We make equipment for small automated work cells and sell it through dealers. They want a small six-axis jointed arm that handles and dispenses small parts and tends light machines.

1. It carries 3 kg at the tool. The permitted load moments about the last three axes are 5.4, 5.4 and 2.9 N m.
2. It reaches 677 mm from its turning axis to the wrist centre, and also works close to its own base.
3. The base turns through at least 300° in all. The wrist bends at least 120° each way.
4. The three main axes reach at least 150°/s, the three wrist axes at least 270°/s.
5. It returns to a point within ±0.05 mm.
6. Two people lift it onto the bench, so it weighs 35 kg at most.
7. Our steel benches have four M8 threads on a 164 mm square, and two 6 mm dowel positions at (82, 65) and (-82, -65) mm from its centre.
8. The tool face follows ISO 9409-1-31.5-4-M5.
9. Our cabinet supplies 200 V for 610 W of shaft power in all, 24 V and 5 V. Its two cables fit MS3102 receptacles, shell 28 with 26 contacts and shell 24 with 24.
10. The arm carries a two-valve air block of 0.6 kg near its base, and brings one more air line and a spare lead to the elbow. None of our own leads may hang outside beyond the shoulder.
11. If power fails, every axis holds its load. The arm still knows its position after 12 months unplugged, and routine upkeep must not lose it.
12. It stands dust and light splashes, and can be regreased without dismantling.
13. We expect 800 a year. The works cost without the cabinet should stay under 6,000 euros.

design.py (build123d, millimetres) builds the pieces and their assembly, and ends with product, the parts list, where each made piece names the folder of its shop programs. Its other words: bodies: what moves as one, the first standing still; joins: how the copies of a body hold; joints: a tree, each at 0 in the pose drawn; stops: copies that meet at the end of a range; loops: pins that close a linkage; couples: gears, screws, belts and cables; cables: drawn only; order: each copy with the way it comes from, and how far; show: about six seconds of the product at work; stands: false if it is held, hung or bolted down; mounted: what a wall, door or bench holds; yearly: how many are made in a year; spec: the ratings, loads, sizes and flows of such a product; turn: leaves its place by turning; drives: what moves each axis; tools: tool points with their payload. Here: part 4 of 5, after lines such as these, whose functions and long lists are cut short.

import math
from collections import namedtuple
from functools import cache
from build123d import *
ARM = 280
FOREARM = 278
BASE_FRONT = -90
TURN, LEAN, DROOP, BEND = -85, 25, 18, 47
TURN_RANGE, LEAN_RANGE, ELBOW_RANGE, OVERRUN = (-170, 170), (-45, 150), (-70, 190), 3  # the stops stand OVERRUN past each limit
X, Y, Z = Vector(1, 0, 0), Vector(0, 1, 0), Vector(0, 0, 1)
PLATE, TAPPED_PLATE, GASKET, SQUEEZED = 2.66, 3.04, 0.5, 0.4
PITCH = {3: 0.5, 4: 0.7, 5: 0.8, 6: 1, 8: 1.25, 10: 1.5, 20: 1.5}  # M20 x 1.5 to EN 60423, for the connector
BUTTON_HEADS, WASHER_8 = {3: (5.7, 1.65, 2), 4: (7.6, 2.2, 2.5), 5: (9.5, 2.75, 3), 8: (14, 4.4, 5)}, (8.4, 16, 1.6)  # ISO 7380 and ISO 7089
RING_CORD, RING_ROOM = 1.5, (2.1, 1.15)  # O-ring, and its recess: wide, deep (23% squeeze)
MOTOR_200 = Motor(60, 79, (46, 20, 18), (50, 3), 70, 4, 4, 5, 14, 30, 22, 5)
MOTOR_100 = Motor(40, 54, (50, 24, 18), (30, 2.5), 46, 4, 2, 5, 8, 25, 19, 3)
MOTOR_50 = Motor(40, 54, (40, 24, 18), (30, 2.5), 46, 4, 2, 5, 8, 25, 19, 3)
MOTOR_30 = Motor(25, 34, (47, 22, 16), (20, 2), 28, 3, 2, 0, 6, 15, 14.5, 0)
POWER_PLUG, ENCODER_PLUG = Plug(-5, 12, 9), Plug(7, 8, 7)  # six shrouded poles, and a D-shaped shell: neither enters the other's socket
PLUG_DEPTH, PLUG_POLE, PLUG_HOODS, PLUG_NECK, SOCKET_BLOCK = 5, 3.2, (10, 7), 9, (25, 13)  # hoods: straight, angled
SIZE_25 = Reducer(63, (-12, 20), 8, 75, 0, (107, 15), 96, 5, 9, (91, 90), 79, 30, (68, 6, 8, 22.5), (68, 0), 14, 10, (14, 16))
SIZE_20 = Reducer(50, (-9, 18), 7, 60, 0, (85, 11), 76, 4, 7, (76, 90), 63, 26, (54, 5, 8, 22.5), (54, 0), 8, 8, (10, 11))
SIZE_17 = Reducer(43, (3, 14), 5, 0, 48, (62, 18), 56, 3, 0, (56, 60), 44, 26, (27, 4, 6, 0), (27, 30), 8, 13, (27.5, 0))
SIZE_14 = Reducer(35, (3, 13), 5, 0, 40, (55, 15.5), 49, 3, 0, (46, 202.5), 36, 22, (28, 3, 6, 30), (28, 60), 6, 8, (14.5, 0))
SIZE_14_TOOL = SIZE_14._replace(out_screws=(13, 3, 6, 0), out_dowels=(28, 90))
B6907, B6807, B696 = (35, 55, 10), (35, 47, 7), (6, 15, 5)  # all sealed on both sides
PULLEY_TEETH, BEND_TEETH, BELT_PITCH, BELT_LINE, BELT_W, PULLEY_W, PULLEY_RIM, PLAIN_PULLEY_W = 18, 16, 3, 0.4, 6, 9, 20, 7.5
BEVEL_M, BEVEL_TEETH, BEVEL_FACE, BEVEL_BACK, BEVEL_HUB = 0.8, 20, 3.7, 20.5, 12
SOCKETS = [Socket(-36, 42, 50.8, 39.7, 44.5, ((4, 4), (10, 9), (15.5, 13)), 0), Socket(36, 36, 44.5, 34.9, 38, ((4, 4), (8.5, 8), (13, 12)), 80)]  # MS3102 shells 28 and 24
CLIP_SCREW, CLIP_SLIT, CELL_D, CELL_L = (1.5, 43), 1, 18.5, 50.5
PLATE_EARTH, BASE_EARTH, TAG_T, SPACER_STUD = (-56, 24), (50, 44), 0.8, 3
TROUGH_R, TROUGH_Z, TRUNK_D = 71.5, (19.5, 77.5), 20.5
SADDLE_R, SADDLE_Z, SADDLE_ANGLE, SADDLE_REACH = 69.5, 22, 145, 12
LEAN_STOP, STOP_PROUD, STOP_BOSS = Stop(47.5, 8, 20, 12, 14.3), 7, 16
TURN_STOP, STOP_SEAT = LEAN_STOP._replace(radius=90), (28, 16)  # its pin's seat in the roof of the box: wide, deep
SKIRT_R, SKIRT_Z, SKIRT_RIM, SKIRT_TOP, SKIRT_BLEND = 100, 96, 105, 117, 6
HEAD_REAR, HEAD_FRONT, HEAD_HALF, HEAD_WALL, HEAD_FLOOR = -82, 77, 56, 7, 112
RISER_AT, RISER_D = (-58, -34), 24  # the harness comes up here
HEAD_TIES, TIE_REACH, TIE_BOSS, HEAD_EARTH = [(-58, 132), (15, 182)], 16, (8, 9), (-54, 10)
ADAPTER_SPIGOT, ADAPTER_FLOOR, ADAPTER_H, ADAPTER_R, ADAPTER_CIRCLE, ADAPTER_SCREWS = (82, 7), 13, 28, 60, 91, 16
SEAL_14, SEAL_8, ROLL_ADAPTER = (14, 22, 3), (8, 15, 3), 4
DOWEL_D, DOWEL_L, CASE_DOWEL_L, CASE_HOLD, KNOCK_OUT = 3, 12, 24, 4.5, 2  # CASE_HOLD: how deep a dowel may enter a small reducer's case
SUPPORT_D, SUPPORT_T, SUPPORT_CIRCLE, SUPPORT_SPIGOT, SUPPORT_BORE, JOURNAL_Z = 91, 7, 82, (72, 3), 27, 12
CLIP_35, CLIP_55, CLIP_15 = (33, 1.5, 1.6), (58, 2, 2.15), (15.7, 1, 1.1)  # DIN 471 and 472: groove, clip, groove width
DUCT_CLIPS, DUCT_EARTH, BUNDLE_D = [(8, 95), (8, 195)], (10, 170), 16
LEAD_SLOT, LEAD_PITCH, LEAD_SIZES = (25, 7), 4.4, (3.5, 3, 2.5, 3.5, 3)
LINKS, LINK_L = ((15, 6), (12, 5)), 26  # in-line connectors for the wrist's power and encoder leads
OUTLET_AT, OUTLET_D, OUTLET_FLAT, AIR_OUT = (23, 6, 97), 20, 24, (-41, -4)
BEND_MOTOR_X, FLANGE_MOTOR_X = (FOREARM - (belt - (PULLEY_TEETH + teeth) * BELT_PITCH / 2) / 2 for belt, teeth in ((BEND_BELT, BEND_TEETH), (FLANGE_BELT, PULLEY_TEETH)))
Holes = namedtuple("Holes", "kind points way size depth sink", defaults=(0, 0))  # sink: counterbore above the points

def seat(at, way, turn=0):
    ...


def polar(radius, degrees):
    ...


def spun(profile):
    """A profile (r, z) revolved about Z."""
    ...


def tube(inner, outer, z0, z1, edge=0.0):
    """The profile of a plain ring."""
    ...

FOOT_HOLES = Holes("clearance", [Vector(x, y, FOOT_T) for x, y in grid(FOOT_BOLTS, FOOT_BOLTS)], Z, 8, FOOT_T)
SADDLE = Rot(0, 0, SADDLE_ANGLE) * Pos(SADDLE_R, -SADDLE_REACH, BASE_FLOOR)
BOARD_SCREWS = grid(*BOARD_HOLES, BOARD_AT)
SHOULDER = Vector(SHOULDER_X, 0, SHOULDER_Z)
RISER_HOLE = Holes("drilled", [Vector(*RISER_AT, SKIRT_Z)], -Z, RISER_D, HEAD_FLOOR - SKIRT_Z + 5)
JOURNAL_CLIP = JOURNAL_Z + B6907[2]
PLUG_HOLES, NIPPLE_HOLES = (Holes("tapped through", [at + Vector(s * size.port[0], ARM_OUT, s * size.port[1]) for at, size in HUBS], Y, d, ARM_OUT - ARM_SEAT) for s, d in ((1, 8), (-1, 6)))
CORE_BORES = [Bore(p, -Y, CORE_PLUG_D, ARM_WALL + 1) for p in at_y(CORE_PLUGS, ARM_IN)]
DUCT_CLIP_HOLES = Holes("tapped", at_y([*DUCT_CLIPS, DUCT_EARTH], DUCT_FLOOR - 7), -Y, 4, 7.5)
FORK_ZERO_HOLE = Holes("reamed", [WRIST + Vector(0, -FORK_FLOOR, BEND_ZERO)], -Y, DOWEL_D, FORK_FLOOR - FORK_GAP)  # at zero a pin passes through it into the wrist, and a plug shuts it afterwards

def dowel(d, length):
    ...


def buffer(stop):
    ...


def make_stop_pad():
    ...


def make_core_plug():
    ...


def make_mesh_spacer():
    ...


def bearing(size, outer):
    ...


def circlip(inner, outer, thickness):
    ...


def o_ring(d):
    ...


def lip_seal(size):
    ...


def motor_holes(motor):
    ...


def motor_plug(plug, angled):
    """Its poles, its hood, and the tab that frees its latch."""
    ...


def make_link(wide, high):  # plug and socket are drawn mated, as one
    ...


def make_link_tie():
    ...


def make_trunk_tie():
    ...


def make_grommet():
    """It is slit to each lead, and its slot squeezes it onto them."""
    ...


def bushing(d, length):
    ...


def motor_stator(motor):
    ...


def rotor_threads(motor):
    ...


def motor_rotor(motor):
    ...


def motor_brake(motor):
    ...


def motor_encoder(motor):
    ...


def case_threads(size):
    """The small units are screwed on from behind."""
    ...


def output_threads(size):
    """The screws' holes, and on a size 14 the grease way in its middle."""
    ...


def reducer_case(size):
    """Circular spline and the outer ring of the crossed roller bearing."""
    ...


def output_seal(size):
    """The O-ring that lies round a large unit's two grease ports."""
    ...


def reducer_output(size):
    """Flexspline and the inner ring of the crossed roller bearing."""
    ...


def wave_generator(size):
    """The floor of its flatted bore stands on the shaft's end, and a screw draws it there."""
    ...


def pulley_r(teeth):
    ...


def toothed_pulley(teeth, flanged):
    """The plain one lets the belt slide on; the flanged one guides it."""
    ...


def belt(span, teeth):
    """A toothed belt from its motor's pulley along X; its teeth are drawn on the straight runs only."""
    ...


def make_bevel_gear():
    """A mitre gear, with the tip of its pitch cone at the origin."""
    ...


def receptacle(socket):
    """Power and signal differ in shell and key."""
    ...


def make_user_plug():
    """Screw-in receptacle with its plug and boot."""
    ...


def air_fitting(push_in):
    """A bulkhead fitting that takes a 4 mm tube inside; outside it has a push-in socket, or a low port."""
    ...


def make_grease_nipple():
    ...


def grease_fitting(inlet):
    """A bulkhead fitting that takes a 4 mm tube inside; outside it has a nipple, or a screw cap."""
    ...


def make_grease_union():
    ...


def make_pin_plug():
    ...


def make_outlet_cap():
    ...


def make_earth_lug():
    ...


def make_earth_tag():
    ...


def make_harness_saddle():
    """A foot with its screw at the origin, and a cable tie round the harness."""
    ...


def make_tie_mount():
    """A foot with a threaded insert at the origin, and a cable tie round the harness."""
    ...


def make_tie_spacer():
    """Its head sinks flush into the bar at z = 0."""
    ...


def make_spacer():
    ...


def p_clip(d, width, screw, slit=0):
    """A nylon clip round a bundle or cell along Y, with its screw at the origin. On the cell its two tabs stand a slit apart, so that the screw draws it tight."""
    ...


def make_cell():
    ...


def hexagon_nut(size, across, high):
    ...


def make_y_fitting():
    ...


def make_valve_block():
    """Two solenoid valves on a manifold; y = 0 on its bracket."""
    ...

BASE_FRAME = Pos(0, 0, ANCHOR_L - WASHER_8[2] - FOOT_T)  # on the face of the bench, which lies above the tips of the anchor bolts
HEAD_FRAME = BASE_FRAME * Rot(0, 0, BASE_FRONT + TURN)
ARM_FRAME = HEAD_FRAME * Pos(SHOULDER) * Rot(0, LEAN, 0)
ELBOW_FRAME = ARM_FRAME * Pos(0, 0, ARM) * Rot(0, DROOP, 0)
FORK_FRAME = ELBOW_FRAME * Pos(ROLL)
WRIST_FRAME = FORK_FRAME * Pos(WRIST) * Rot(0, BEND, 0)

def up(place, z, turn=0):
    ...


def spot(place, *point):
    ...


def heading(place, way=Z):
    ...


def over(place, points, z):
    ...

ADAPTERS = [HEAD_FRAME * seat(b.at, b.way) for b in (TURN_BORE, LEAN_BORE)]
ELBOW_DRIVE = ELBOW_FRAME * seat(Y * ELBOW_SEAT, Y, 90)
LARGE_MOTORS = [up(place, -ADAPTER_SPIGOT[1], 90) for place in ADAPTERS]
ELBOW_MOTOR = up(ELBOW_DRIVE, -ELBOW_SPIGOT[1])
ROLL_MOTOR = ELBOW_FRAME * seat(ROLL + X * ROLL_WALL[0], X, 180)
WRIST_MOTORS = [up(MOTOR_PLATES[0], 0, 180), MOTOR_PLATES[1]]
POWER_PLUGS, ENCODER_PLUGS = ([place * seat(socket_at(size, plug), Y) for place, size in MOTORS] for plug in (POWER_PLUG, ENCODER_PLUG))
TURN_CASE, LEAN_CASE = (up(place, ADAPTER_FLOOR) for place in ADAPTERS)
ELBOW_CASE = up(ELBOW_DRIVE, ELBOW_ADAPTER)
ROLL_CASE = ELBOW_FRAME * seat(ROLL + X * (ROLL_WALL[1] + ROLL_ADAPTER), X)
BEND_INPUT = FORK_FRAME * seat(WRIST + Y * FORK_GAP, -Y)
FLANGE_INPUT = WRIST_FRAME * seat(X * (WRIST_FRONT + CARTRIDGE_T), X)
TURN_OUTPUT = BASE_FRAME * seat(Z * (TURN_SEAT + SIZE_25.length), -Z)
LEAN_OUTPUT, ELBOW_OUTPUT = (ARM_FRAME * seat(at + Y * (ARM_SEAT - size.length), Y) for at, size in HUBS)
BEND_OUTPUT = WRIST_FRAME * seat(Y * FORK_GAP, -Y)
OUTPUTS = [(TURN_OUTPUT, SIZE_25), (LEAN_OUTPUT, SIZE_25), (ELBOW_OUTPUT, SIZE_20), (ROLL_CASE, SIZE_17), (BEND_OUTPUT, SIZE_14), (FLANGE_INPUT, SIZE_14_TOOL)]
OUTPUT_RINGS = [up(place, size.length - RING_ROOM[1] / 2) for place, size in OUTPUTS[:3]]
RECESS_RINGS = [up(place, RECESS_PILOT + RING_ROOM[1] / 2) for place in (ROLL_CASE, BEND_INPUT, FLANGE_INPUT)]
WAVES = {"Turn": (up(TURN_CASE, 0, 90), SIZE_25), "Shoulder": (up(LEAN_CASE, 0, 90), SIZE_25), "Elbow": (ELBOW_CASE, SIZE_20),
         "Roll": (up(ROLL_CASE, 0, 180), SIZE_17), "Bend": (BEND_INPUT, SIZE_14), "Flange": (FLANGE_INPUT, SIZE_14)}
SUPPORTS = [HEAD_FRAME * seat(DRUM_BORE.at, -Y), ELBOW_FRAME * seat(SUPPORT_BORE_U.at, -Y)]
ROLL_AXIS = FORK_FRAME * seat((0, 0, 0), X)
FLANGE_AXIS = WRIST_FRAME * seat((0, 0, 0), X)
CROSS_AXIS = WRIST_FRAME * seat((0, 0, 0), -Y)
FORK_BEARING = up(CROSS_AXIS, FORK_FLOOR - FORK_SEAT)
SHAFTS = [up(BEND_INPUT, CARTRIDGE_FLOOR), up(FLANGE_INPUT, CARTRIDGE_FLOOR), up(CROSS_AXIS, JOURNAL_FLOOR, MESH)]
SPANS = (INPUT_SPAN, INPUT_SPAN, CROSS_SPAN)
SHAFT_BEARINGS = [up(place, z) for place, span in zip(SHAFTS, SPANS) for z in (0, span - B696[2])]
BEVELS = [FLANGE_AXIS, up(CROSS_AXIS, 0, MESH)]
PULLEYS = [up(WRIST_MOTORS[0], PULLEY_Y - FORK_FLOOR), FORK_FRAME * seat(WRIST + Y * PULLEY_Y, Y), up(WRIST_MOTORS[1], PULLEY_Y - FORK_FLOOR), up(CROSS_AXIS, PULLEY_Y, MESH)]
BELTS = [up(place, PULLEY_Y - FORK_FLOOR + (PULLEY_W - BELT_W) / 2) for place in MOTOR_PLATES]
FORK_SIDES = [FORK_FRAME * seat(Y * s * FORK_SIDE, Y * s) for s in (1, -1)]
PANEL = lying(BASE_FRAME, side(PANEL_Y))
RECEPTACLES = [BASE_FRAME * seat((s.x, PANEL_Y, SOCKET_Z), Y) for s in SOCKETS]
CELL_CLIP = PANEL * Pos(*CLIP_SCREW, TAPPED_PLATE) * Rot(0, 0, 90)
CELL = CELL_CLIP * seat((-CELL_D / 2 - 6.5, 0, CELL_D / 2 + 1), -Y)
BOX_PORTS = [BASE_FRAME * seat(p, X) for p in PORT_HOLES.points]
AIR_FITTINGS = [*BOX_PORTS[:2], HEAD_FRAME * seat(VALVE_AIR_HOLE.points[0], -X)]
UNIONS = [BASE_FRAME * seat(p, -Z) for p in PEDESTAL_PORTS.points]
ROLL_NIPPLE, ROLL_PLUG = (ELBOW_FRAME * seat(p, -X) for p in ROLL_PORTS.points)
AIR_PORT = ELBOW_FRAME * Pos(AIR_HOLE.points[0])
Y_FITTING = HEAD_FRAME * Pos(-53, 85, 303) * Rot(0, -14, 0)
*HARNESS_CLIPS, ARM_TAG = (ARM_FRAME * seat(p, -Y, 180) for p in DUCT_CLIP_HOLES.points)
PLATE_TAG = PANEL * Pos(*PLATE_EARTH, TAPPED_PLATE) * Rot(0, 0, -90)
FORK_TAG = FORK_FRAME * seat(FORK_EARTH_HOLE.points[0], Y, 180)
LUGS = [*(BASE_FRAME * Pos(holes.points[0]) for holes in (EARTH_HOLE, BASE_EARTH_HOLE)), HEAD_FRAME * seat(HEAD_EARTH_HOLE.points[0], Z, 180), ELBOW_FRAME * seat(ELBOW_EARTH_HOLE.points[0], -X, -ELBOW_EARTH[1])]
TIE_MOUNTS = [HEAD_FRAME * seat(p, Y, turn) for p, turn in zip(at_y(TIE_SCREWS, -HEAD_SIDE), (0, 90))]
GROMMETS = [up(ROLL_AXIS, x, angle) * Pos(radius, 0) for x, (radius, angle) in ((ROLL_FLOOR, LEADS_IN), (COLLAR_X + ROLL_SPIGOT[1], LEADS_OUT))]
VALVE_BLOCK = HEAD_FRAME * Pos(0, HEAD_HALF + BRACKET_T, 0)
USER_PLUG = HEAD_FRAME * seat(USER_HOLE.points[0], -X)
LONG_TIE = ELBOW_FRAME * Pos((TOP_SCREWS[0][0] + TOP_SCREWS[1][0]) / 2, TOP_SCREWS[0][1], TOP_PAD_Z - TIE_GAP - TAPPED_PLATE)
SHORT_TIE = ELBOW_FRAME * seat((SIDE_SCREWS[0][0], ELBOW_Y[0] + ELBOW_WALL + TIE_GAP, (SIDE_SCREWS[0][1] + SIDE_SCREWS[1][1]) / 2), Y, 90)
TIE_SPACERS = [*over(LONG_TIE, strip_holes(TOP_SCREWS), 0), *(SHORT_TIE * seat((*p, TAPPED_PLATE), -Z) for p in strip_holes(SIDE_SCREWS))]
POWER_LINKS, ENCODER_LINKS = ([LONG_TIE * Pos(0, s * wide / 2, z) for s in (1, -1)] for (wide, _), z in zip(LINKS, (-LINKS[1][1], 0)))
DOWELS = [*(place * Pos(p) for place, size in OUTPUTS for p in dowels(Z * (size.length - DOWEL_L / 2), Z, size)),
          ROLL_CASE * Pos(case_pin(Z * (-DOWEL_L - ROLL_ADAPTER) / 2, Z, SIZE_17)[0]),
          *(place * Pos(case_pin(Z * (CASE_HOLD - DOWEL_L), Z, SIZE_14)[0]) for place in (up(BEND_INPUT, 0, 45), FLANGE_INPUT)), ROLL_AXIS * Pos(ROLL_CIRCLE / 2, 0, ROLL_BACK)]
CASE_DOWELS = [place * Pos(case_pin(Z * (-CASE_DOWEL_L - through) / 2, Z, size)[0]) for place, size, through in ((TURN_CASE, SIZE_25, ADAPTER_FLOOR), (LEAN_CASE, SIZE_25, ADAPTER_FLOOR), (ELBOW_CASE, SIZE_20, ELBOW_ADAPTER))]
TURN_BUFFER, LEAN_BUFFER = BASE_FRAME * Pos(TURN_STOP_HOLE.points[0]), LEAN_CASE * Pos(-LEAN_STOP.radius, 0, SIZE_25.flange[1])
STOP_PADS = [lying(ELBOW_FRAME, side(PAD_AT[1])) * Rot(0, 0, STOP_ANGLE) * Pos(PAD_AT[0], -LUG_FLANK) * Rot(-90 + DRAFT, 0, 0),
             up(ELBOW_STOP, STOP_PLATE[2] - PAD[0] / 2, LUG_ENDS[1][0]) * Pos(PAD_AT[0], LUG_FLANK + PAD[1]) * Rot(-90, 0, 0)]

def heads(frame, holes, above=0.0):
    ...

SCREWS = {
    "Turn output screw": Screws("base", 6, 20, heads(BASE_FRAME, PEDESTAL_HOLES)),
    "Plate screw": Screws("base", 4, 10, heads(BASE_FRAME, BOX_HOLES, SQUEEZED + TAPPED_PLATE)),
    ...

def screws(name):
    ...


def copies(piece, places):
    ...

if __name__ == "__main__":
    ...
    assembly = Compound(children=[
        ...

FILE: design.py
        ELBOW_MOTOR * motor_stator(MOTOR_100),  # Elbow motor stator-1
        ELBOW_MOTOR * motor_rotor(MOTOR_100),  # Elbow motor rotor-1
        ELBOW_MOTOR * motor_brake(MOTOR_100),  # Elbow motor brake-1
        ELBOW_MOTOR * motor_encoder(MOTOR_100),  # Elbow motor encoder-1
        ROLL_MOTOR * motor_stator(MOTOR_50),  # Roll motor stator-1
        ROLL_MOTOR * motor_rotor(MOTOR_50),  # Roll motor rotor-1
        ROLL_MOTOR * motor_brake(MOTOR_50),  # Roll motor brake-1
        ROLL_MOTOR * motor_encoder(MOTOR_50),  # Roll motor encoder-1
        *copies(motor_stator(MOTOR_30), WRIST_MOTORS),  # Wrist motor stator
        *copies(motor_rotor(MOTOR_30), WRIST_MOTORS),  # Wrist motor rotor
        *copies(motor_brake(MOTOR_30), WRIST_MOTORS),  # Wrist motor brake
        *copies(motor_encoder(MOTOR_30), WRIST_MOTORS),  # Wrist motor encoder

        TURN_CASE * reducer_case(SIZE_25),  # Turn reducer case-1
        TURN_OUTPUT * reducer_output(SIZE_25),  # Turn flexspline-1
        WAVES["Turn"][0] * wave_generator(SIZE_25),  # Turn wave generator-1
        LEAN_CASE * reducer_case(SIZE_25),  # Shoulder reducer case-1
        LEAN_OUTPUT * reducer_output(SIZE_25),  # Shoulder flexspline-1
        WAVES["Shoulder"][0] * wave_generator(SIZE_25),  # Shoulder wave generator-1
        ELBOW_CASE * reducer_case(SIZE_20),  # Elbow reducer case-1
        ELBOW_OUTPUT * reducer_output(SIZE_20),  # Elbow flexspline-1
        ELBOW_CASE * wave_generator(SIZE_20),  # Elbow wave generator-1
        ROLL_CASE * reducer_case(SIZE_17),  # Roll reducer case-1
        ROLL_CASE * reducer_output(SIZE_17),  # Roll flexspline-1
        WAVES["Roll"][0] * wave_generator(SIZE_17),  # Roll wave generator-1
        up(BEND_INPUT, 0, 45) * reducer_case(SIZE_14),  # Bend reducer case-1
        BEND_OUTPUT * reducer_output(SIZE_14),  # Bend flexspline-1
        BEND_INPUT * wave_generator(SIZE_14),  # Bend wave generator-1
        FLANGE_INPUT * reducer_case(SIZE_14),  # Flange reducer case-1
        FLANGE_INPUT * reducer_output(SIZE_14_TOOL),  # Flange flexspline-1
        FLANGE_INPUT * wave_generator(SIZE_14),  # Flange wave generator-1

        *copies(bearing(B6907, False), [up(place, JOURNAL_Z) for place in SUPPORTS]),  # Support bearing inner
        *copies(bearing(B6907, True), [up(place, JOURNAL_Z) for place in SUPPORTS]),  # Support bearing outer
        *copies(circlip(CLIP_35[0], 40, CLIP_35[1]), [up(place, JOURNAL_CLIP) for place in SUPPORTS]),  # Journal circlip
        *copies(circlip(50, CLIP_55[0], CLIP_55[1]), [up(place, JOURNAL_CLIP) for place in SUPPORTS]),  # Bore circlip
        FORK_BEARING * bearing(B6807, False),  # Fork bearing inner-1
        FORK_BEARING * bearing(B6807, True),  # Fork bearing outer-1
        *copies(bearing(B696, False), SHAFT_BEARINGS),  # Shaft bearing inner
        *copies(bearing(B696, True), SHAFT_BEARINGS),  # Shaft bearing outer
        *copies(circlip(12.3, CLIP_15[0], CLIP_15[1]), [up(place, span) for place, span in zip(SHAFTS, SPANS)]),  # Cartridge circlip
        *copies(make_bevel_gear(), BEVELS),  # Mitre gear
        *copies(make_mesh_spacer(), [up(place, BEVEL_BACK) for place in BEVELS]),  # Mesh spacer
        PULLEYS[0] * toothed_pulley(BEND_TEETH, False),  # Bend pulley-1
        PULLEYS[2] * toothed_pulley(PULLEY_TEETH, False),  # Motor pulley-1
        *copies(toothed_pulley(PULLEY_TEETH, True), PULLEYS[1::2]),  # Shaft pulley
        BELTS[0] * belt(FOREARM - BEND_MOTOR_X, BEND_TEETH),  # Bend belt-1
        BELTS[1] * belt(FOREARM - FLANGE_MOTOR_X, PULLEY_TEETH),  # Flange belt-1
        *copies(lip_seal(SEAL_14), [up(place, MOTOR_200.pilot[1] + 0.5) for place in LARGE_MOTORS]),  # Large shaft seal
        *copies(lip_seal(SEAL_8), [up(ELBOW_MOTOR, MOTOR_100.pilot[1] + 0.5), up(ROLL_CASE, -ROLL_ADAPTER)]),  # Small shaft seal
        *copies(o_ring(SIZE_25.pilot), [up(place, -RING_ROOM[1] / 2) for place in (TURN_CASE, LEAN_CASE)]),  # Large O-ring
        up(ELBOW_CASE, -RING_ROOM[1] / 2) * o_ring(SIZE_20.pilot),  # Elbow O-ring-1
        *copies(o_ring(output_seal(SIZE_25)), OUTPUT_RINGS[:2]),  # Large output O-ring
        OUTPUT_RINGS[2] * o_ring(output_seal(SIZE_20)),  # Elbow output O-ring-1
        RECESS_RINGS[0] * o_ring(SIZE_17.recess - 2 * RING_CORD),  # Roll O-ring-1
        *copies(o_ring(SIZE_14.recess - 2 * RING_CORD), RECESS_RINGS[1:]),  # Wrist O-ring
        *copies(dowel(DOWEL_D, DOWEL_L), DOWELS),  # Dowel
        *copies(dowel(DOWEL_D, CASE_DOWEL_L), CASE_DOWELS),  # Case dowel
        *copies(make_grease_nipple(), [*heads(ARM_FRAME, NIPPLE_HOLES), ROLL_NIPPLE]),  # Grease nipple
        BOX_PORTS[2] * grease_fitting(True),  # Grease inlet-1
        BOX_PORTS[3] * grease_fitting(False),  # Grease outlet-1
        *copies(make_grease_union(), UNIONS),  # Grease union
        up(TURN_BUFFER, STOP_PROUD - TURN_STOP.length) * dowel(TURN_STOP.pin, TURN_STOP.length),  # Turn stop pin-1
        TURN_BUFFER * buffer(TURN_STOP),  # Turn buffer-1
        up(LEAN_BUFFER, STOP_PROUD - LEAN_STOP.length) * dowel(LEAN_STOP.pin, LEAN_STOP.length),  # Shoulder stop pin-1
        LEAN_BUFFER * buffer(LEAN_STOP),  # Shoulder buffer-1
        *copies(make_stop_pad(), STOP_PADS),  # Stop pad
        *copies(make_core_plug(), [ARM_FRAME * seat(b.at, b.way) for b in CORE_BORES]),  # Core plug
        *copies(spun(tube(*WASHER_8[:2], 0, WASHER_8[2])), heads(BASE_FRAME, FOOT_HOLES)),  # Anchor washer

        *copies(motor_plug(POWER_PLUG, False), POWER_PLUGS[:4]),  # Motor plug
        *copies(motor_plug(ENCODER_PLUG, False), ENCODER_PLUGS[:4]),  # Encoder plug
        *copies(motor_plug(POWER_PLUG, True), POWER_PLUGS[4:]),  # Wrist motor plug
        *copies(motor_plug(ENCODER_PLUG, True), ENCODER_PLUGS[4:]),  # Wrist encoder plug
        *copies(make_link(*LINKS[0]), POWER_LINKS),  # Power connector
        *copies(make_link(*LINKS[1]), ENCODER_LINKS),  # Encoder connector
        LONG_TIE * make_link_tie(),  # Connector tie-1
        SHORT_TIE * make_trunk_tie(),  # Harness tie-1
        *copies(make_tie_mount(), TIE_MOUNTS),  # Tie mount
        *copies(make_grommet(), GROMMETS),  # Grommet
        heads(HEAD_FRAME, RISER_HOLE)[0] * bushing(RISER_D, HEAD_FLOOR - SKIRT_Z),  # Riser grommet-1
        BASE_FRAME * SADDLE * make_harness_saddle(),  # Harness saddle-1
        *copies(make_tie_spacer(), TIE_SPACERS),  # Tie spacer
        RECEPTACLES[0] * receptacle(SOCKETS[0]),  # Power receptacle-1
        RECEPTACLES[1] * receptacle(SOCKETS[1]),  # Signal receptacle-1
        *copies(make_spacer(), over(PANEL, BOARD_SCREWS, TAPPED_PLATE)),  # Board spacer
        CELL * make_cell(),  # Backup cell-1
        CELL_CLIP * p_clip(CELL_D, 9, 3, CLIP_SLIT),  # Cell clip-1
        *copies(p_clip(BUNDLE_D, 10, 4), HARNESS_CLIPS),  # Harness clip
        *copies(air_fitting(True), AIR_FITTINGS),  # Air fitting
        AIR_PORT * air_fitting(False),  # Air port-1
        *copies(make_earth_tag(), [PLATE_TAG, ARM_TAG, FORK_TAG]),  # Earth tag
        up(PLATE_TAG, TAG_T) * hexagon_nut(4, 7, 3.2),  # Earth nut-1
        Y_FITTING * make_y_fitting(),  # Y fitting-1
        *copies(make_earth_lug(), LUGS),  # Earth lug
        USER_PLUG * make_user_plug(),  # User plug-1
        VALVE_BLOCK * make_valve_block(),  # Valve block-1
        ELBOW_FRAME * Pos(OUTLET_AT) * make_outlet_cap(),  # Outlet cap-1
        heads(FORK_FRAME, FORK_ZERO_HOLE)[0] * make_pin_plug(),  # Pin plug-1

        *screws("Turn output screw"),  # Turn output screw
        *screws("Plate screw"),  # Plate screw
        *screws("Receptacle screw"),  # Receptacle screw
        *screws("Board screw"),  # Board screw
        *screws("Cell clip screw"),  # Cell clip screw
        *screws("Earth screw"),  # Earth screw
        *screws("Base stud"),  # Base stud
        *screws("Anchor bolt"),  # Anchor bolt
        *screws("Plate earth screw"),  # Plate earth screw
        *screws("Saddle screw"),  # Saddle screw
        *screws("Large motor screw"),  # Large motor screw
        *screws("Adapter screw"),  # Adapter screw
        *screws("Large case screw"),  # Large case screw
        *screws("Shoulder flange screw"),  # Shoulder flange screw
        *screws("Hatch screw"),  # Hatch screw
        *screws("Tie mount screw"),  # Tie mount screw
        *screws("Bracket screw"),  # Bracket screw
        *screws("Valve screw"),  # Valve screw
        *screws("Shoulder hub screw"),  # Shoulder hub screw
        *screws("Elbow hub screw"),  # Elbow hub screw
        *screws("Grease plug"),  # Grease plug
        *screws("Arm stud"),  # Arm stud
        *screws("Zero plug"),  # Zero plug
        *screws("Stop screw"),  # Stop screw
        *screws("Cable arm stud"),  # Cable arm stud
        *screws("Harness clip screw"),  # Harness clip screw
        *screws("Arm earth screw"),  # Arm earth screw
        *screws("Cable cover screw"),  # Cable cover screw
        *screws("Small motor screw"),  # Small motor screw
        *screws("Elbow case screw"),  # Elbow case screw
        *screws("Roll case screw"),  # Roll case screw
        *screws("Elbow flange screw"),  # Elbow flange screw
        *screws("Top tie screw"),  # Top tie screw
        *screws("Side tie screw"),  # Side tie screw
        *screws("Rear cover screw"),  # Rear cover screw
        *screws("Roll grease plug"),  # Roll grease plug
        *screws("Roll output screw"),  # Roll output screw
        *screws("Collar screw"),  # Collar screw
        *screws("Bend case screw"),  # Bend case screw
        *screws("Wrist motor screw"),  # Wrist motor screw
        *screws("Motor plate screw"),  # Motor plate screw
        *screws("Side cover screw"),  # Side cover screw
        *screws("Fork earth screw"),  # Fork earth screw
        *screws("Bend grease plug"),  # Bend grease plug
        *screws("Bend output screw"),  # Bend output screw
        *screws("Journal screw"),  # Journal screw
        *screws("Wrist grease plug"),  # Wrist grease plug
        *screws("Nose screw"),  # Nose screw
        *screws("Wrist cap screw"),  # Wrist cap screw
        *screws("Tool flange screw"),  # Tool flange screw
        *screws("Flange grease plug"),  # Flange grease plug
        *screws("Large wave screw"),  # Large wave screw
        *screws("Wave screw"),  # Wave screw
        *screws("Pulley set screw"),  # Pulley set screw
        *screws("Gear set screw"),  # Gear set screw
    ])


# ================================================================ product
def each(name, count=None, first=1):
    count = count or len(SCREWS[name].places)
    return [f"{name}-{k}" for k in range(first, first + count)]


def motor(kind, k=1, parts=("stator", "rotor", "brake", "encoder")):
    return [f"{kind} motor {part}-{k}" for part in parts]


def motor_case(kind, k=1):
    return motor(kind, k, ("stator", "brake", "encoder"))


def reducer(axis):
    """The housed part of a reducer; its wave generator comes loose with it, and goes on the input shaft first."""
    return [f"{axis} {part}-1" for part in ("reducer case", "flexspline")]


def rings(name, k):
    return [f"{name} bearing inner-{k}", f"{name} bearing outer-{k}"]


def threads(*patterns):
    return [{"male": False, "d": h.size, "pitch": PITCH[h.size], "from": list(p), "to": list(p - h.way * h.depth)} for h in patterns for p in h.points]


def male(d, length, pitch=None):
    return [{"male": True, "d": d, "pitch": pitch or PITCH[d], "from": [0, 0, 0], "to": [0, 0, -length]}]


def made(name, material, finish, *tapped):
    return {name: {"folder": name.lower().replace(" ", "_"), "material": material, "finish": finish, **({"threads": threads(*tapped)} if tapped else {})}}


def bought(name, sold_as, material=None, finish=None, grams=None, **more):
    entry = {"bought": sold_as, "material": material, "finish": finish, "grams": grams, **more}
    return {name: {key: value for key, value in entry.items() if value}}


def servo(kind, size, watts, torque, brake, grams):
    sold_as = f"AC servo motor 200 V {watts} W {torque} Nm, 6000 rpm top speed, with 24 V {brake} Nm brake and absolute encoder"
    return {**bought(f"{kind} motor stator", sold_as, "steel", "black paint", grams[0], threads=[] if size.flange else threads(motor_holes(size))),
            **bought(f"{kind} motor rotor", sold_as, "steel", "steel", grams[1], threads=threads(*rotor_threads(size))),
            **bought(f"{kind} motor brake", sold_as, "steel", "dark grey paint", grams[2]),
            **bought(f"{kind} motor encoder", sold_as, "PBT-GF30", "#a02020 plastic", grams[3])}


def strain_wave(axis, size, number, grams):
    sold_as = f"strain wave reducer size {number}, {RATIOS[axis]}:1, with crossed roller bearing"
    return {**bought(f"{axis} reducer case", sold_as, "steel", "blackened steel", grams[0], threads=[] if size.pilot else threads(case_threads(size))),
            **bought(f"{axis} flexspline", sold_as, "steel", "steel", grams[1], threads=threads(*output_threads(size))),
            **bought(f"{axis} wave generator", sold_as, "steel", "steel", grams[2])}


def pulley(name, teeth, kind):
    hole = Holes("tapped", [Vector(pulley_r(teeth), 0, PULLEY_W / 2)], X, 3, pulley_r(teeth) - B696[0] / 2)
    return bought(name, f"toothed pulley HTD 3M, {teeth} teeth, {kind}, D-bore 6", "aluminium", "aluminium", threads=threads(hole))


def stop_parts(axis, stop):
    return {**bought(f"{axis} stop pin", f"hardened dowel pin ISO 8734 {stop.pin}x{stop.length}", "steel", "steel"),
            **bought(f"{axis} buffer", f"polyurethane sleeve {stop.pin}x{stop.buffer}x{STOP_PROUD}, 95 Shore A", "TPU", "black plastic")}


def stops(joint, limits, pose, *pairs):
    return [{"joint": joint, "at": limit + s * OVERRUN - pose, "between": list(pair)} for limit, s, pair in zip(limits, (-1, 1), pairs)]


def hinge(name, on, moves, place, way, limits=None, pose=0):
    joint = {"name": name, "type": "hinge", "on": on, "moves": moves, "at": list(place.position), "axis": list(heading(place, way))}
    return {**joint, "range": [limit - pose for limit in limits]} if limits else joint


def geared(follows, drive, axis, sense):
    return {"follows": follows, "drive": drive, "ratio": sense * RATIOS[axis], "between": [f"{axis} wave generator-1", f"{axis} flexspline-1"], "unit": True}


def drive(joint, kind, k, rated, peak, speed, **more):
    return {"joint": joint, "by": motor(kind, k, ("stator", "rotor")), "rated": rated, "peak": peak, "speed": speed, "brake": True, **more}


def put(names, place=None, way=Z, travel=0):
    step = {"put": [names] if isinstance(names, str) else names}
    return {**step, "from": list(heading(place, way)), "travel": travel} if place else step


def put_by(names, place, *moves):
    """In by several straight moves, told from its place outward."""
    return {**put(names), "path": [list(heading(place, move)) for move in moves]}


def laid(name, how):
    return {**put(name), "in_place": how}


def drive_in(name, count=None, first=1):
    s = SCREWS[name]
    return put(each(name, count, first), s.places[first - 1], Z, s.length + 12)


def group(name, *steps):
    return {"group": name, "steps": list(steps)}


def plugs(k):
    return [f"Motor plug-{k}", f"Encoder plug-{k}"]


def earth_lug(k, travel):
    return [put(f"Earth lug-{k}", LUGS[k - 1], Z, travel), drive_in("Earth screw", 1, k)]


def wave_on(axis):
    k = list(WAVES).index(axis) + 1
    return [put(f"{axis} wave generator-1", WAVES[axis][0], Z, 30), drive_in("Large wave screw", 1, k) if k <= 2 else drive_in("Wave screw", 1, k - 2)]


def pinned(axis):
    """Two dowels are pressed into a reducer's output while an anvil still reaches into its cup."""
    k = list(WAVES).index(axis)
    return [put(reducer(axis)), put(each("Dowel", 2, 2 * k + 1), OUTPUTS[k][0], Z, 15)]


def reducer_in(axis, place, way, travel):
    return [group(f"{axis} reducer", *pinned(axis)), put(f"@{axis} reducer", place, way, travel)]


def motor_on_adapter(adapter, seal, kind, k, place, screw, count):
    return [put(adapter), put(seal, place, -Z, 15), put(motor(kind, k), place, -Z, 40), drive_in(screw, count, 1 + count * (k - 1))]


def large_drive(axis, k, *more):
    place = ADAPTERS[k - 1]
    return [group(f"{axis} motor", *motor_on_adapter(f"Motor adapter-{k}", f"Large shaft seal-{k}", "Large", k, place, "Large motor screw", 4), *wave_on(axis), *more),
            put(f"@{axis} motor", place, Z, 110), drive_in("Adapter screw", ADAPTER_SCREWS, ADAPTER_SCREWS * (k - 1) + 1),
            put(f"Large O-ring-{k}", place, Z, 30), *reducer_in(axis, place, Z, 45), drive_in("Large case screw", 8, 8 * k - 7), put(f"Large output O-ring-{k}", place, Z, 15)]


def cartridge(name, housing, shaft, k):
    """A shaft with its two bearings pressed on, slid into its housing from the mouth."""
    place = SHAFTS[k - 1]
    return [group(f"{name} shaft", put(shaft), put(rings("Shaft", 2 * k - 1), place, -Z, 25), put(rings("Shaft", 2 * k), place, Z, 25)),
            put(housing), put(f"@{name} shaft", place, Z, 45), put(f"Cartridge circlip-{k}", place, Z, 20)]


def gear_on(k):
    return [put(f"Mesh spacer-{k}", BEVELS[k - 1], -Z, 20), put(f"Mitre gear-{k}", BEVELS[k - 1], -Z, 15), drive_in("Gear set screw", 1, k)]


def pulley_on(k):
    return [put(("Bend pulley-1", "Shaft pulley-1", "Motor pulley-1", "Shaft pulley-2")[k - 1], PULLEYS[k - 1], Z, 15), drive_in("Pulley set screw", 1, k)]


def wrist_motor(name, k):
    place = WRIST_MOTORS[k - 1]
    return [group(f"{name} motor", put(motor("Wrist", k)), put(f"Motor plate-{k}", place, Z, 25), drive_in("Wrist motor screw", 2, 2 * k - 1), *pulley_on(2 * k - 1)),
            put(f"@{name} motor", place, Z, 100), drive_in("Motor plate screw", 2, 2 * k - 1), laid(f"{name} belt-1", "wound")]


def wrist_plugs(k):
    return put_by([f"Wrist motor plug-{k}", f"Wrist encoder plug-{k}"], WRIST_MOTORS[k - 1], Y * (PLUG_DEPTH + 0.5), Z * -40)


def side_closed(k):
    return [put(f"Side gasket-{k}", FORK_SIDES[k - 1], Z, 25), put(f"Side cover-{k}", FORK_SIDES[k - 1], Z, 25), drive_in("Side cover screw", 5, 5 * k - 4)]


RATIOS = {"Turn": 120, "Shoulder": 160, "Elbow": 120, "Roll": 80, "Bend": 100, "Flange": 80}
CAST, ALLOY, STEEL, SHEET_STEEL, NBR = "aluminium A356", "aluminium 6061-T6", "steel C45", "steel DC01", "rubber NBR"
CREAM, ZINC, BLACK, RUBBER = "#e6e2d0 paint", "zinc steel", "blackened steel", "black rubber"
PAINTED_OVER = ["Zero plug", "Arm stud", "Base stud", "Cable arm stud", "Grease plug", "Wrist grease plug",
                *(f"{name} screw" for name in ("Shoulder hub", "Elbow hub", "Shoulder flange", "Elbow flange", "Cable cover", "Rear cover", "Side cover", "Wrist cap", "Nose", "Top tie", "Side tie", "Tie mount", "Stop"))]
GEAR_SCREW_HOLE = Holes("tapped", [Vector(BEVEL_HUB / 2, 0, BEVEL_BACK - 4.5)], X, 3, (BEVEL_HUB - B696[0]) / 2)

BODIES = {
    "base": ["Base-1", "Turn flexspline-1", "Large output O-ring-1"],
    "head": ["Head-1", "Hatch gasket-1", "Hatch-1", "Valve bracket-1", "Valve block-1", "User plug-1", "Air fitting-3", "Y fitting-1", "Riser grommet-1", *each("Motor adapter", 2), *motor_case("Large", 1), *motor_case("Large", 2),
             *each("Large shaft seal", 2), *each("Large O-ring", 2), "Turn reducer case-1", "Shoulder reducer case-1", "Support flange-1", "Support bearing inner-1", "Journal circlip-1",
             *plugs(1), *plugs(2), *each("Case dowel", 2), "Shoulder stop pin-1", "Shoulder buffer-1", *each("Tie mount", 2), "Earth lug-3", "Earth screw-3"],
    "lower arm": ["Drive arm-1", "Shoulder flexspline-1", "Elbow flexspline-1", *each("Dowel", 4, 3), *each("Grease nipple", 2), "Large output O-ring-2", "Elbow output O-ring-1",
                  "Elbow stop-1", "Stop pad-2", *each("Core plug", 2)],
    "cable arm": ["Cable arm-1", "Cable gasket-1", "Cable cover-1", *each("Support bearing outer", 2), *each("Bore circlip", 2), *each("Harness clip", 2), "Earth tag-2"],

    "elbow": ["Elbow housing-1", "Elbow adapter-1", "Rear gasket-1", "Rear cover-1", "Long tie bar-1", "Short tie bar-1", *each("Tie spacer", 4), "Outlet cap-1", "Air port-1", *motor_case("Elbow"),
              *motor_case("Roll"), *each("Small shaft seal", 2), "Roll adapter-1", "Roll O-ring-1", "Elbow O-ring-1", "Elbow reducer case-1", "Roll reducer case-1", "Support flange-2",
              "Support bearing inner-2", "Journal circlip-2", *plugs(3), *plugs(4), "Case dowel-3", "Dowel-13", "Grease nipple-3", "Stop pad-1", "Grommet-1", "Earth lug-4", "Earth screw-4",
              *each("Power connector", 2), *each("Encoder connector", 2), "Connector tie-1", "Harness tie-1"],
    "forearm": ["Fork-1", "Pin plug-1", "Roll shaft-1", "Neck sleeve-1", "Roll flexspline-1", *each("Side gasket", 2), *each("Side cover", 2), *each("Motor plate", 2), *motor_case("Wrist", 1),
                *motor_case("Wrist", 2), "Bend belt-1", "Flange belt-1", "Bend cartridge-1", "Bend reducer case-1", "Fork bearing outer-1", *each("Shaft bearing outer", 2), "Cartridge circlip-1",
                *each("Wrist motor plug", 2), *each("Wrist encoder plug", 2), "Grommet-2", "Wrist O-ring-1", *each("Dowel", 2, 7), "Dowel-14", "Dowel-16", "Earth tag-3"],
    "wrist": ["Wrist body-1", "Wrist gasket-1", "Wrist cap-1", "Wrist journal-1", "Nose cartridge-1", "Nose ring-1", "Bend flexspline-1", "Flange reducer case-1",
              "Fork bearing inner-1", *each("Shaft bearing outer", 4, 3), *each("Cartridge circlip", 2, 2), "Wrist O-ring-2", *each("Dowel", 2, 9), "Dowel-15"],
    "flange": ["Tool flange-1", "Flange flexspline-1", *each("Dowel", 2, 11)],
    "turn rotor": ["Large motor rotor-1", "Turn wave generator-1", "Large wave screw-1"],
    "shoulder rotor": ["Large motor rotor-2", "Shoulder wave generator-1", "Large wave screw-2"],
    "elbow rotor": ["Elbow motor rotor-1", "Elbow wave generator-1", "Wave screw-1"],
    "roll rotor": ["Roll motor rotor-1", "Roll wave generator-1", "Wave screw-2"],
    "bend rotor": ["Wrist motor rotor-1", "Bend pulley-1", "Pulley set screw-1"],
    "bend input": ["Input shaft-1", "Shaft pulley-1", "Pulley set screw-2", "Bend wave generator-1", "Wave screw-3", *each("Shaft bearing inner", 2)],
    "flange rotor": ["Wrist motor rotor-2", "Motor pulley-1", "Pulley set screw-3"],
    "cross shaft": ["Cross shaft-1", "Shaft pulley-2", "Pulley set screw-4", "Mitre gear-2", "Mesh spacer-2", "Gear set screw-2", *each("Shaft bearing inner", 2, 5)],
    "flange input": ["Input shaft-2", "Mitre gear-1", "Mesh spacer-1", "Gear set screw-1", "Flange wave generator-1", "Wave screw-4", *each("Shaft bearing inner", 2, 3)],
}

ENCODERS = [*each("Large motor encoder", 2), "Elbow motor encoder-1", "Roll motor encoder-1", *each("Wrist motor encoder", 2)]
PRESSED = [
    *zip((*each("Large shaft seal", 2), *each("Small shaft seal", 2)), (*each("Motor adapter", 2), "Elbow adapter-1", "Roll adapter-1")),
    *((copy, "Cable arm-1") for copy in each("Support bearing outer", 2)), ("Fork bearing outer-1", "Fork-1"),
    *zip(each("Shaft bearing inner", 6), sorted(2 * each("Input shaft", 2)) + 2 * ["Cross shaft-1"]),
    *zip(each("Dowel", 2 * len(WAVES)), (f"{axis} flexspline-1" for axis in WAVES for _ in range(2))), *((copy, "Drive arm-1") for copy in each("Core plug", 2)),
    *zip((*each("Case dowel", 3), "Dowel-13", *each("Dowel", 2, 15)), ("Head-1", "Head-1", "Elbow housing-1", "Elbow housing-1", "Wrist body-1", "Fork-1")),
    *zip(each("Tie spacer", 4), 2 * ["Long tie bar-1"] + 2 * ["Short tie bar-1"]),
    ("Turn stop pin-1", "Base-1"), ("Turn buffer-1", "Turn stop pin-1"), ("Shoulder stop pin-1", "Shoulder reducer case-1"), ("Shoulder buffer-1", "Shoulder stop pin-1"),
    *zip(each("Motor plug", 4) + each("Wrist motor plug", 2), ENCODERS), *zip(each("Encoder plug", 4) + each("Wrist encoder plug", 2), ENCODERS),  # each plug is held by its own latch
    ("Grommet-1", "Elbow housing-1"), ("Grommet-2", "Roll shaft-1"), ("Riser grommet-1", "Head-1"), ("Outlet cap-1", "Elbow housing-1"), ("Pin plug-1", "Fork-1"),  # their small barbs are not drawn
]
TIED_ON = [("Harness tie-1", "Short tie bar-1"), *(("Connector tie-1", copy) for copy in ("Long tie bar-1", *each("Power connector", 2), *each("Encoder connector", 2)))]
GLUED = [("Stop pad-1", "Elbow housing-1"), ("Stop pad-2", "Elbow stop-1")]

# Both harnesses come made up and tested, and each of their plugs passes every bore and slot on its way. The main one goes in with the connector plate, and is led on
# through the two journals once the arms are on. The wrist's comes with the forearm, and is plugged to it in the elbow. The hatch and the covers close last.
ORDER = [
    group("head", put("Head-1"), *(put(f"Case dowel-{k}", place, Z, 15) for k, place in enumerate(ADAPTERS, 1)), put("Riser grommet-1", HEAD_FRAME, -Z, 20),
          put_by("Tie mount-1", HEAD_FRAME, Y * 34, X * 55, Z * -50), put_by("Tie mount-2", HEAD_FRAME, Y * 34, X * -15, Z * -110), drive_in("Tie mount screw"),
          put_by("Earth lug-3", HEAD_FRAME, Z * 20, X * 20, Z * 90), drive_in("Earth screw", 1, 3), *large_drive("Turn", 1),
          group("base", put("Base-1"), put("Harness saddle-1", BASE_FRAME, Z, 95), drive_in("Saddle screw"), *earth_lug(2, 95), drive_in("Base stud"),
                put("Turn stop pin-1", BASE_FRAME, Z, 15), put("Turn buffer-1", BASE_FRAME, Z, 15), put(each("Grease union", 2), BASE_FRAME, -Z, 55),
                put([*each("Air fitting", 2), "Grease inlet-1", "Grease outlet-1"], BASE_FRAME, X, 40)),
          put("@base", BASE_FRAME, -Z, 60), drive_in("Turn output screw")),
    put("@head"), put(each("Anchor washer", 4), BASE_FRAME, Z, 110), put(each("Anchor bolt"), BASE_FRAME, Z, 130), *earth_lug(1, 10),
    group("panel", put("Connector plate-1"), put(["Power receptacle-1", "Signal receptacle-1"], PANEL, -Z, 20), drive_in("Receptacle screw"),
          drive_in("Plate earth screw"), put("Earth tag-1", PANEL, Z, 10), put("Earth nut-1", PANEL, Z, 10),
          group("cell", put("Cell clip-1"), put("Backup cell-1", CELL, Z, 40)), put("@cell", PANEL, Z, 25), drive_in("Cell clip screw"),
          put(each("Board spacer", 4), PANEL, Z, 10), put("Junction board-1", PANEL, Z, 15), drive_in("Board screw")),
    put("Box gasket-1", BASE_FRAME, Y, 10), put("@panel", BASE_FRAME, Y, 30), drive_in("Plate screw"),
    put_by(plugs(1), HEAD_FRAME, X * -8, Z * 50), *large_drive("Shoulder", 2, put(plugs(2), POWER_PLUGS[1], Z, 20)),
    put("Shoulder stop pin-1", LEAN_CASE, Z, 20), put("Shoulder buffer-1", LEAN_CASE, Z, 20), put("Support flange-1", SUPPORTS[0], Z, 15), drive_in("Shoulder flange screw"),
    group("forearm", put("Fork-1"), put(rings("Fork", 1), CROSS_AXIS, Z, 20), put("Dowel-16", ROLL_AXIS, -Z, 15),
          group("wrist", put("Wrist body-1"), put("Dowel-15", FLANGE_AXIS, Z, 15), *reducer_in("Bend", BEND_INPUT, -Z, 35), drive_in("Bend output screw"),
                put("Wrist O-ring-1", BEND_INPUT, -Z, 10), drive_in("Wrist grease plug")),
          put("@wrist", FORK_FRAME, X, 120), put("Dowel-14", BEND_INPUT, -Z, 20),
          group("bend input", *cartridge("bend", "Bend cartridge-1", "Input shaft-1", 1), drive_in("Bend grease plug"), *wave_on("Bend"), *pulley_on(2)),
          put("@bend input", BEND_INPUT, -Z, 35), drive_in("Bend case screw"),
          group("journal", *cartridge("cross", "Wrist journal-1", "Cross shaft-1", 3), *gear_on(2), *pulley_on(4)), put("@journal", CROSS_AXIS, Z, 55), drive_in("Journal screw"),
          group("nose", *cartridge("nose", "Nose cartridge-1", "Input shaft-2", 2), *wave_on("Flange"), *gear_on(1)), put("@nose", FLANGE_AXIS, Z, 45),
          put("Wrist O-ring-2", FLANGE_AXIS, Z, 20), *reducer_in("Flange", FLANGE_AXIS, Z, 25), put("Nose ring-1", FLANGE_AXIS, Z, 35), drive_in("Nose screw"),
          drive_in("Flange grease plug"), put("Tool flange-1", FLANGE_AXIS, Z, 15), drive_in("Tool flange screw"),
          put("Wrist gasket-1", WRIST_FRAME, -X, 10), put("Wrist cap-1", WRIST_FRAME, -X, 10), drive_in("Wrist cap screw"),  # once the mesh has been checked through the opening
          *wrist_motor("Bend", 1), *wrist_motor("Flange", 2),
          group("roll drive", *pinned("Roll"), put("Roll O-ring-1", ROLL_AXIS, -Z, 10), put("Roll shaft-1", ROLL_AXIS, Z, 15),
                drive_in("Roll output screw"), put("Grommet-2", ROLL_AXIS, Z, 20), put("Neck sleeve-1", ROLL_AXIS, Z, 65)),
          put("@roll drive", ROLL_AXIS, -Z, 15), drive_in("Collar screw"), wrist_plugs(1), wrist_plugs(2), put("Earth tag-3", FORK_TAG, Z, 15), drive_in("Fork earth screw")),
    group("elbow", put("Elbow housing-1"),
          group("long tie", put("Long tie bar-1"), put(each("Tie spacer", 2), TIE_SPACERS[0], -Z, 10)), put("@long tie", ELBOW_FRAME, -X, 55), drive_in("Top tie screw"),
          group("short tie", put("Short tie bar-1"), put(each("Tie spacer", 2, 3), TIE_SPACERS[2], -Z, 10)), put("@short tie", ELBOW_FRAME, -X, 20), drive_in("Side tie screw"),
          put("Air port-1", ELBOW_FRAME, Z, 20), put("Outlet cap-1", ELBOW_FRAME, Z, 15), put("Stop pad-1", STOP_PADS[0], -Z, 5),
          put("Grease nipple-3", ROLL_AXIS, -Z, 90), drive_in("Roll grease plug"), *earth_lug(4, 85), put("Grommet-1", ROLL_AXIS, Z, 35), put("Dowel-13", ROLL_AXIS, Z, 30),
          group("roll adapter", put("Roll adapter-1"), put("Small shaft seal-2", ROLL_AXIS, -Z, 10)), put("@roll adapter", ROLL_AXIS, Z, 30),
          put(motor("Roll"), ROLL_AXIS, -Z, 110), drive_in("Small motor screw", 2, 3), *wave_on("Roll"), put("@forearm", ROLL_AXIS, Z, 35), drive_in("Roll case screw"),
          group("elbow motor", *motor_on_adapter("Elbow adapter-1", "Small shaft seal-1", "Elbow", 1, ELBOW_DRIVE, "Small motor screw", 2), *wave_on("Elbow")),
          put("Case dowel-3", ELBOW_DRIVE, Z, 30), put("@elbow motor", ELBOW_DRIVE, Z, 125),
          put("Elbow O-ring-1", ELBOW_DRIVE, Z, 25), *reducer_in("Elbow", ELBOW_DRIVE, Z, 35), drive_in("Elbow case screw"),
          put("Elbow output O-ring-1", ELBOW_DRIVE, Z, 15), put("Support flange-2", SUPPORTS[1], Z, 15), drive_in("Elbow flange screw")),
    group("drive arm", put("Drive arm-1"), put(each("Core plug", 2), ARM_FRAME, -Y, 10), drive_in("Arm stud"),
          put("Elbow stop-1", ARM_FRAME, -Y, 10), drive_in("Stop screw"), put("Stop pad-2", STOP_PADS[1], -Z, 5)),
    put("@drive arm", ARM_FRAME, Y, 30), drive_in("Shoulder hub screw"), put("@elbow", ARM_FRAME, -Y, 30), drive_in("Elbow hub screw"),
    drive_in("Grease plug"), put(each("Grease nipple", 2), ARM_FRAME, Y, 15), drive_in("Zero plug"),
    group("cable arm", put("Cable arm-1"), drive_in("Cable arm stud"), *(put(rings("Support", k), ARM_FRAME, -Y, 35) for k in (1, 2)), put(each("Bore circlip", 2), ARM_FRAME, -Y, 25)),
    put("@cable arm", ARM_FRAME, -Y, 30), put(each("Journal circlip", 2), ARM_FRAME, -Y, 25), put(each("Harness clip", 2), ARM_FRAME, -Y, 30), drive_in("Harness clip screw"),
    put("Earth tag-2", ARM_FRAME, -Y, 25), drive_in("Arm earth screw"), laid("Harness tie-1", "tied"),
    put_by(plugs(3), ELBOW_FRAME, X * -6, Z * 10, X * -40), put_by(plugs(4), ELBOW_FRAME, Z * -6, X * -40),
    *(put_by(copy, ELBOW_FRAME, -Z, X * -45) for copy in (*each("Encoder connector", 2), *each("Power connector", 2))), laid("Connector tie-1", "tied"),
    put("Hatch gasket-1", HEAD_FRAME, Z, 60), put("Hatch-1", HEAD_FRAME, Z, 60), drive_in("Hatch screw"), put("Air fitting-3", USER_PLUG, Z, 100), put("User plug-1", USER_PLUG, Z, 20), put("Pin plug-1", FORK_SIDES[1], Z, 15), *side_closed(1), *side_closed(2),
    put("Rear gasket-1", ELBOW_FRAME, -X, 15), put("Rear cover-1", ELBOW_FRAME, -X, 15), drive_in("Rear cover screw"),
    put("Cable gasket-1", ARM_FRAME, -Y, 10), put("Cable cover-1", ARM_FRAME, -Y, 10), drive_in("Cable cover screw"),
    put("Valve bracket-1", HEAD_FRAME, Y, 10), drive_in("Bracket screw"), put("Valve block-1", HEAD_FRAME, Y, 10), drive_in("Valve screw"),
    put("Y fitting-1", HEAD_FRAME, Z, 40),  # it hangs on its three tubes, which its collets grip
]

# ---- harness: a way is a list of stations, and each lead keeps its lane in the bundle
Station = namedtuple("Station", "body at across")
Lead = namedtuple("Lead", "d finish trunk arm", defaults=(None,))  # its lanes up to the head's upper tie, and beyond
FRAMES = {"base": BASE_FRAME, "head": HEAD_FRAME, "cable arm": ARM_FRAME, "elbow": ELBOW_FRAME, "forearm": FORK_FRAME}
POWER, SIGNAL, USER, AIR, EARTH = "orange plastic", "green plastic", "grey plastic", "blue plastic", "#9ab020 plastic"
# The turn's rolling bend travels half as far as its joint, so each of its two runs is longer than half of the travel that is left that way.
TURN_LOOP, RISER_BEND, HEAD_BEND = 194, 22.5, 35
WRAP_T, WRAP_PITCH = 0.8, 14
# One loose turn behind the connector plate lets the plate come off and fold down, for a change of the cell
SLACK_AT, SLACK_R, SLACK_Z, SLACK_ANGLES = (-20, 80), 23, (52, 26), range(45, -451, -45)
SLACK_JOIN = 2  # the station at which the signal leads and the air tubes join the power leads
# The wrist's leads lie round the roll shaft in a loose coil, which opens and closes by a sixth; none of its turns is tighter than seven diameters.
COIL_R, COIL_X, COIL_LAPS, COIL_BEND, COIL_LANES = 31, (60, 84), 3, 12.5, [(-2.1, 2.1), (-2.1, -2.1), (0, 0), (2.1, 2.1), (2.1, -2.1)]


def way(body, across, *points):
    return [Station(body, spot(FRAMES[body], *p), heading(FRAMES[body], across)) for p in points]


def via(body, *points):
    return way(body, Z, *points)


def quarter(radius, steps=(0, 30, 60, 90)):
    """Along a bend: how far on, and how far aside."""
    return [(v, radius - u) for u, v in (polar(radius, angle) for angle in steps)]


def round_base(body, *places, radius=TROUGH_R):
    """Each place is an angle, a height, and how far it lies on from there."""
    places = [(angle + math.degrees(sum(on) / radius), z) for angle, z, *on in places]
    return [Station(body, spot(BASE_FRAME, *polar(radius, angle), z), Vector(*polar(1, angle), 0)) for angle, z in places]


def through_hub(body, centre, angle, sense=1):
    """Past the motor's encoder and through the funnel of the support flange."""
    u, v = polar(1, angle)
    points = [(centre.X + u * r, y, centre.Z + v * r) for r, y in ((46, -28), (31.5, -36.5), (19.5, -47), (8.5, -55), (2, -65))]
    return way(body, Vector(v, 0, -u) * sense, *points[::sense])


def bearings_along(points):
    """The direction at each point of a way."""
    chords = [(b - a).normalized() for a, b in zip(points, points[1:])]
    return [chords[0], *((a + b).normalized() for a, b in zip(chords, chords[1:])), chords[-1]]


def in_lane(stations, u, v):
    ways = bearings_along([s.at for s in stations])
    sideways = [(s.across - w * s.across.dot(w)).normalized() for s, w in zip(stations, ways)]
    return [Station(s.body, s.at + a * u + w.cross(a) * v, a) for s, w, a in zip(stations, ways, sideways)]


def mouth(body, place, point=(0, 0, 0), out=Z):
    """Where a lead ends, and the way in which it leaves that socket."""
    return Station(body, spot(place, point), heading(place, out))


def cable(d, finish, start, stations, end):
    ways = [start.across, *bearings_along([s.at for s in (start, *stations, end)])[1:-1], -end.across]
    return {"d": d, "finish": finish, "through": [[s.body, list(s.at), list(w)] for s, w in zip((start, *stations, end), ways)]}


def spiral_wrap(stations):
    """A polyethylene band wound round the bundle, which slides on the castings in place of the leads."""
    path, turns = Spline(*(s.at for s in stations)), []
    count = 6 * round(path.length / WRAP_PITCH)
    for k in range(count + 1):
        at = path @ (k / count)
        near, along = min(stations, key=lambda s: (s.at - at).length), path % (k / count)
        across = (near.across - along * near.across.dot(along)).normalized()
        u, v = polar((TRUNK_D - WRAP_T) / 2, 60 * k)
        turns.append(Station(near.body, at + across * u + along.cross(across) * v, across))
    ways = bearings_along([s.at for s in turns])
    return cable(WRAP_T, "black plastic", turns[0]._replace(across=ways[0]), turns[1:-1], turns[-1]._replace(across=-ways[-1]))


RISER_ANGLE = math.degrees(math.atan2(RISER_AT[1], RISER_AT[0])) + BASE_FRONT + TURN + 360
LOW, HIGH = TROUGH_Z
(_, LOWER_TIE), (UPPER_TIE, OVER_Z) = HEAD_TIES
SLACK = [station for k, angle in enumerate(SLACK_ANGLES)
         for station in way("base", -Vector(polar(1, angle)), Vector(*SLACK_AT, SLACK_Z[0] + (SLACK_Z[1] - SLACK_Z[0]) * k / (len(SLACK_ANGLES) - 1)) + polar(SLACK_R, angle))]
RISER = (SLACK + round_base("base", *((SADDLE_ANGLE, SADDLE_Z, on) for on in (-8, 8)), (172, LOW + 1), radius=SADDLE_R)
         + round_base("base", *((TURN_LOOP, LOW + rise, on) for on, rise in quarter((HIGH - LOW) / 2, range(0, 180, 30))))
         + round_base("head", *((angle, HIGH) for angle in range(TURN_LOOP, 70, -20)))
         + [station for (on, rise), less in zip(quarter(RISER_BEND, range(0, 90, 18)), (0, 0.3, 0.9, 1.9, 3.1)) for station in round_base("head", (RISER_ANGLE, HIGH + rise, RISER_BEND - on), radius=TROUGH_R - less)]
         + way("head", Vector(RISER_AT), *((*RISER_AT, z) for z in (HIGH + RISER_BEND, HEAD_FLOOR + 2, LOWER_TIE - 4, LOWER_TIE + 4))))
OVER_MOTOR = way("head", Vector(-1, -0.6, 1), *((RISER_AT[0] + on, RISER_AT[1], OVER_Z - HEAD_BEND + rise) for rise, on in quarter(HEAD_BEND)), *((UPPER_TIE + s, RISER_AT[1], OVER_Z) for s in (-6, 6)))
CLIP_X, CLIP_Y = DUCT_CLIPS[0][0] + BUNDLE_D / 2 + 6.5, DUCT_CLIP_HOLES.points[0].Y - BUNDLE_D / 2 - 1
TIED = spot(ELBOW_FRAME.inverse() * SHORT_TIE, 0, 0, TAPPED_PLATE + BUNDLE_D / 2)
TO_ARM = (way("head", Vector(-1, -0.3, 1), (45, -32, 184), (65, -28, 193)) + through_hub("head", SHOULDER, 225)
          + way("cable arm", Vector(-1, 0, 0.3), (0.5, -76, 1), (2.5, -86.5, 9), (7, -91, 24)))
UP_THE_ARM = (way("cable arm", -X, (16, -87, 48), *((CLIP_X, CLIP_Y, z + s) for _, z in DUCT_CLIPS for s in (-12, 12)), (16, -87, ARM - 44))
              + way("cable arm", Vector(-1, 0, -0.3), (7, -91, ARM - 24), (2.5, -86.5, ARM - 9), (0.5, -76, ARM - 1)) + through_hub("elbow", Vector(), 135, -1)
              + way("elbow", -X, TIED + Vector(1.5, 0.5, -11), TIED - Z * 2, TIED + Z * 4))
TRUNK = RISER + OVER_MOTOR + TO_ARM + UP_THE_ARM
TO_LOWER_TIE, TO_UPPER_TIE, TO_ARM_CLIP, TO_ELBOW = len(RISER), len(RISER + OVER_MOTOR), len(TRUNK) - len(UP_THE_ARM) + 3, len(TRUNK)

# The thickest leads lie on the outside of the rolling bend, so that none bends tighter than 7.5 diameters there.
POWER_LEADS = [Lead(4.5, POWER, (-2.3, 6.3)), Lead(4.5, POWER, (2.3, 6.3)), Lead(3.5, POWER, (5.6, 3.2), (5.1, 2.3)), Lead(3.5, POWER, (1.8, 2.3), (1.8, 3.6)),
               Lead(3.5, POWER, (-5.6, 3.2), (-5.1, 2.3)), Lead(3.5, POWER, (-1.8, 2.3), (-1.8, 3.6))]
ENCODER_LEADS = [Lead(3, SIGNAL, (-1.6, -6.5)), Lead(3, SIGNAL, (1.6, -6.5)), Lead(3, SIGNAL, (4.9, -4), (4.5, -4.1)), Lead(3, SIGNAL, (1.6, -3.4), (1.5, -4.2)),
                 Lead(3, SIGNAL, (-4.9, -4), (-4.5, -4.1)), Lead(3, SIGNAL, (-1.6, -3.4), (-1.5, -4.2))]
VALVE_LEAD, SPARE_LEAD = Lead(3.5, USER, (-3.6, -0.8)), Lead(3.5, USER, (3.6, -0.8), (3.1, -0.7))
VALVE_TUBE, TOOL_TUBE = Lead(4, AIR, (7.4, -0.4)), Lead(4, AIR, (-7.4, -0.4), (-3.2, -0.9))
EARTH_LEAD, ARM_EARTH_LEAD = Lead(2.5, EARTH, (0, -0.4), (0, 0.6)), Lead(2.5, EARTH, POWER_LEADS[0].trunk, (6.5, -0.9))
BASE_EARTH_LEAD = Lead(2.5, EARTH, (-7.5, 6))


def in_trunk(lead, start, until, stations, end, since=0, first=()):
    lane = in_lane(TRUNK, *lead.trunk)[:TO_UPPER_TIE] + in_lane(TRUNK, *(lead.arm or lead.trunk))[TO_UPPER_TIE:]
    return cable(lead.d, lead.finish, start, [*first, *lane[since:until], *stations], end)


def pin(receptacle, lane):
    return mouth("base", RECEPTACLES[receptacle], (-1.6 * lane[0], 1.6 * lane[1], -14), -Z)


def plug_mouth(body, signal, axis):
    place = (POWER_PLUGS, ENCODER_PLUGS)[signal][axis]
    return mouth(body, place, Z * PLUG_HOODS[0]) if axis < 4 else mouth(body, place, (0, -PLUG_NECK, PLUG_HOODS[1] / 2), -Y)


def link_mouth(signal, axis, end):
    return mouth("elbow", (POWER_LINKS, ENCODER_LINKS)[signal][axis - 4], (end * LINK_L / 2, 0, -LINKS[signal][1] / 2), X * end)


def motor_leads(axis, until, body, *branches):
    """The power and brake lead, and the encoder lead, each with its own stations past the trunk."""
    return [in_trunk(leads[axis], pin(signal, leads[axis].trunk), until, via(body, *branch), plug_mouth(body, signal, axis) if axis < 4 else link_mouth(signal, axis, -1), since=signal * SLACK_JOIN)
            for signal, (leads, branch) in enumerate(zip((POWER_LEADS, ENCODER_LEADS), branches))]


def coil_end(k, slot, end):
    """From a grommet round the bend into the coil: x, radius and angle; end is 0 at the elbow and 1 at the fork."""
    (dx, dr), aside, sense = COIL_LANES[k], LEAD_PITCH * (k - 2), 1 - 2 * end
    r, angle = math.hypot(slot[0], aside), slot[1] + math.degrees(math.atan2(aside, slot[0])) - 360 * COIL_LAPS * end
    return [(COIL_X[end] + dx + sense * (on - COIL_BEND), r + (COIL_R + dr - r) * off / COIL_BEND / 3, angle - sense * math.degrees(off / r)) for on, off in quarter(COIL_BEND)][::sense]
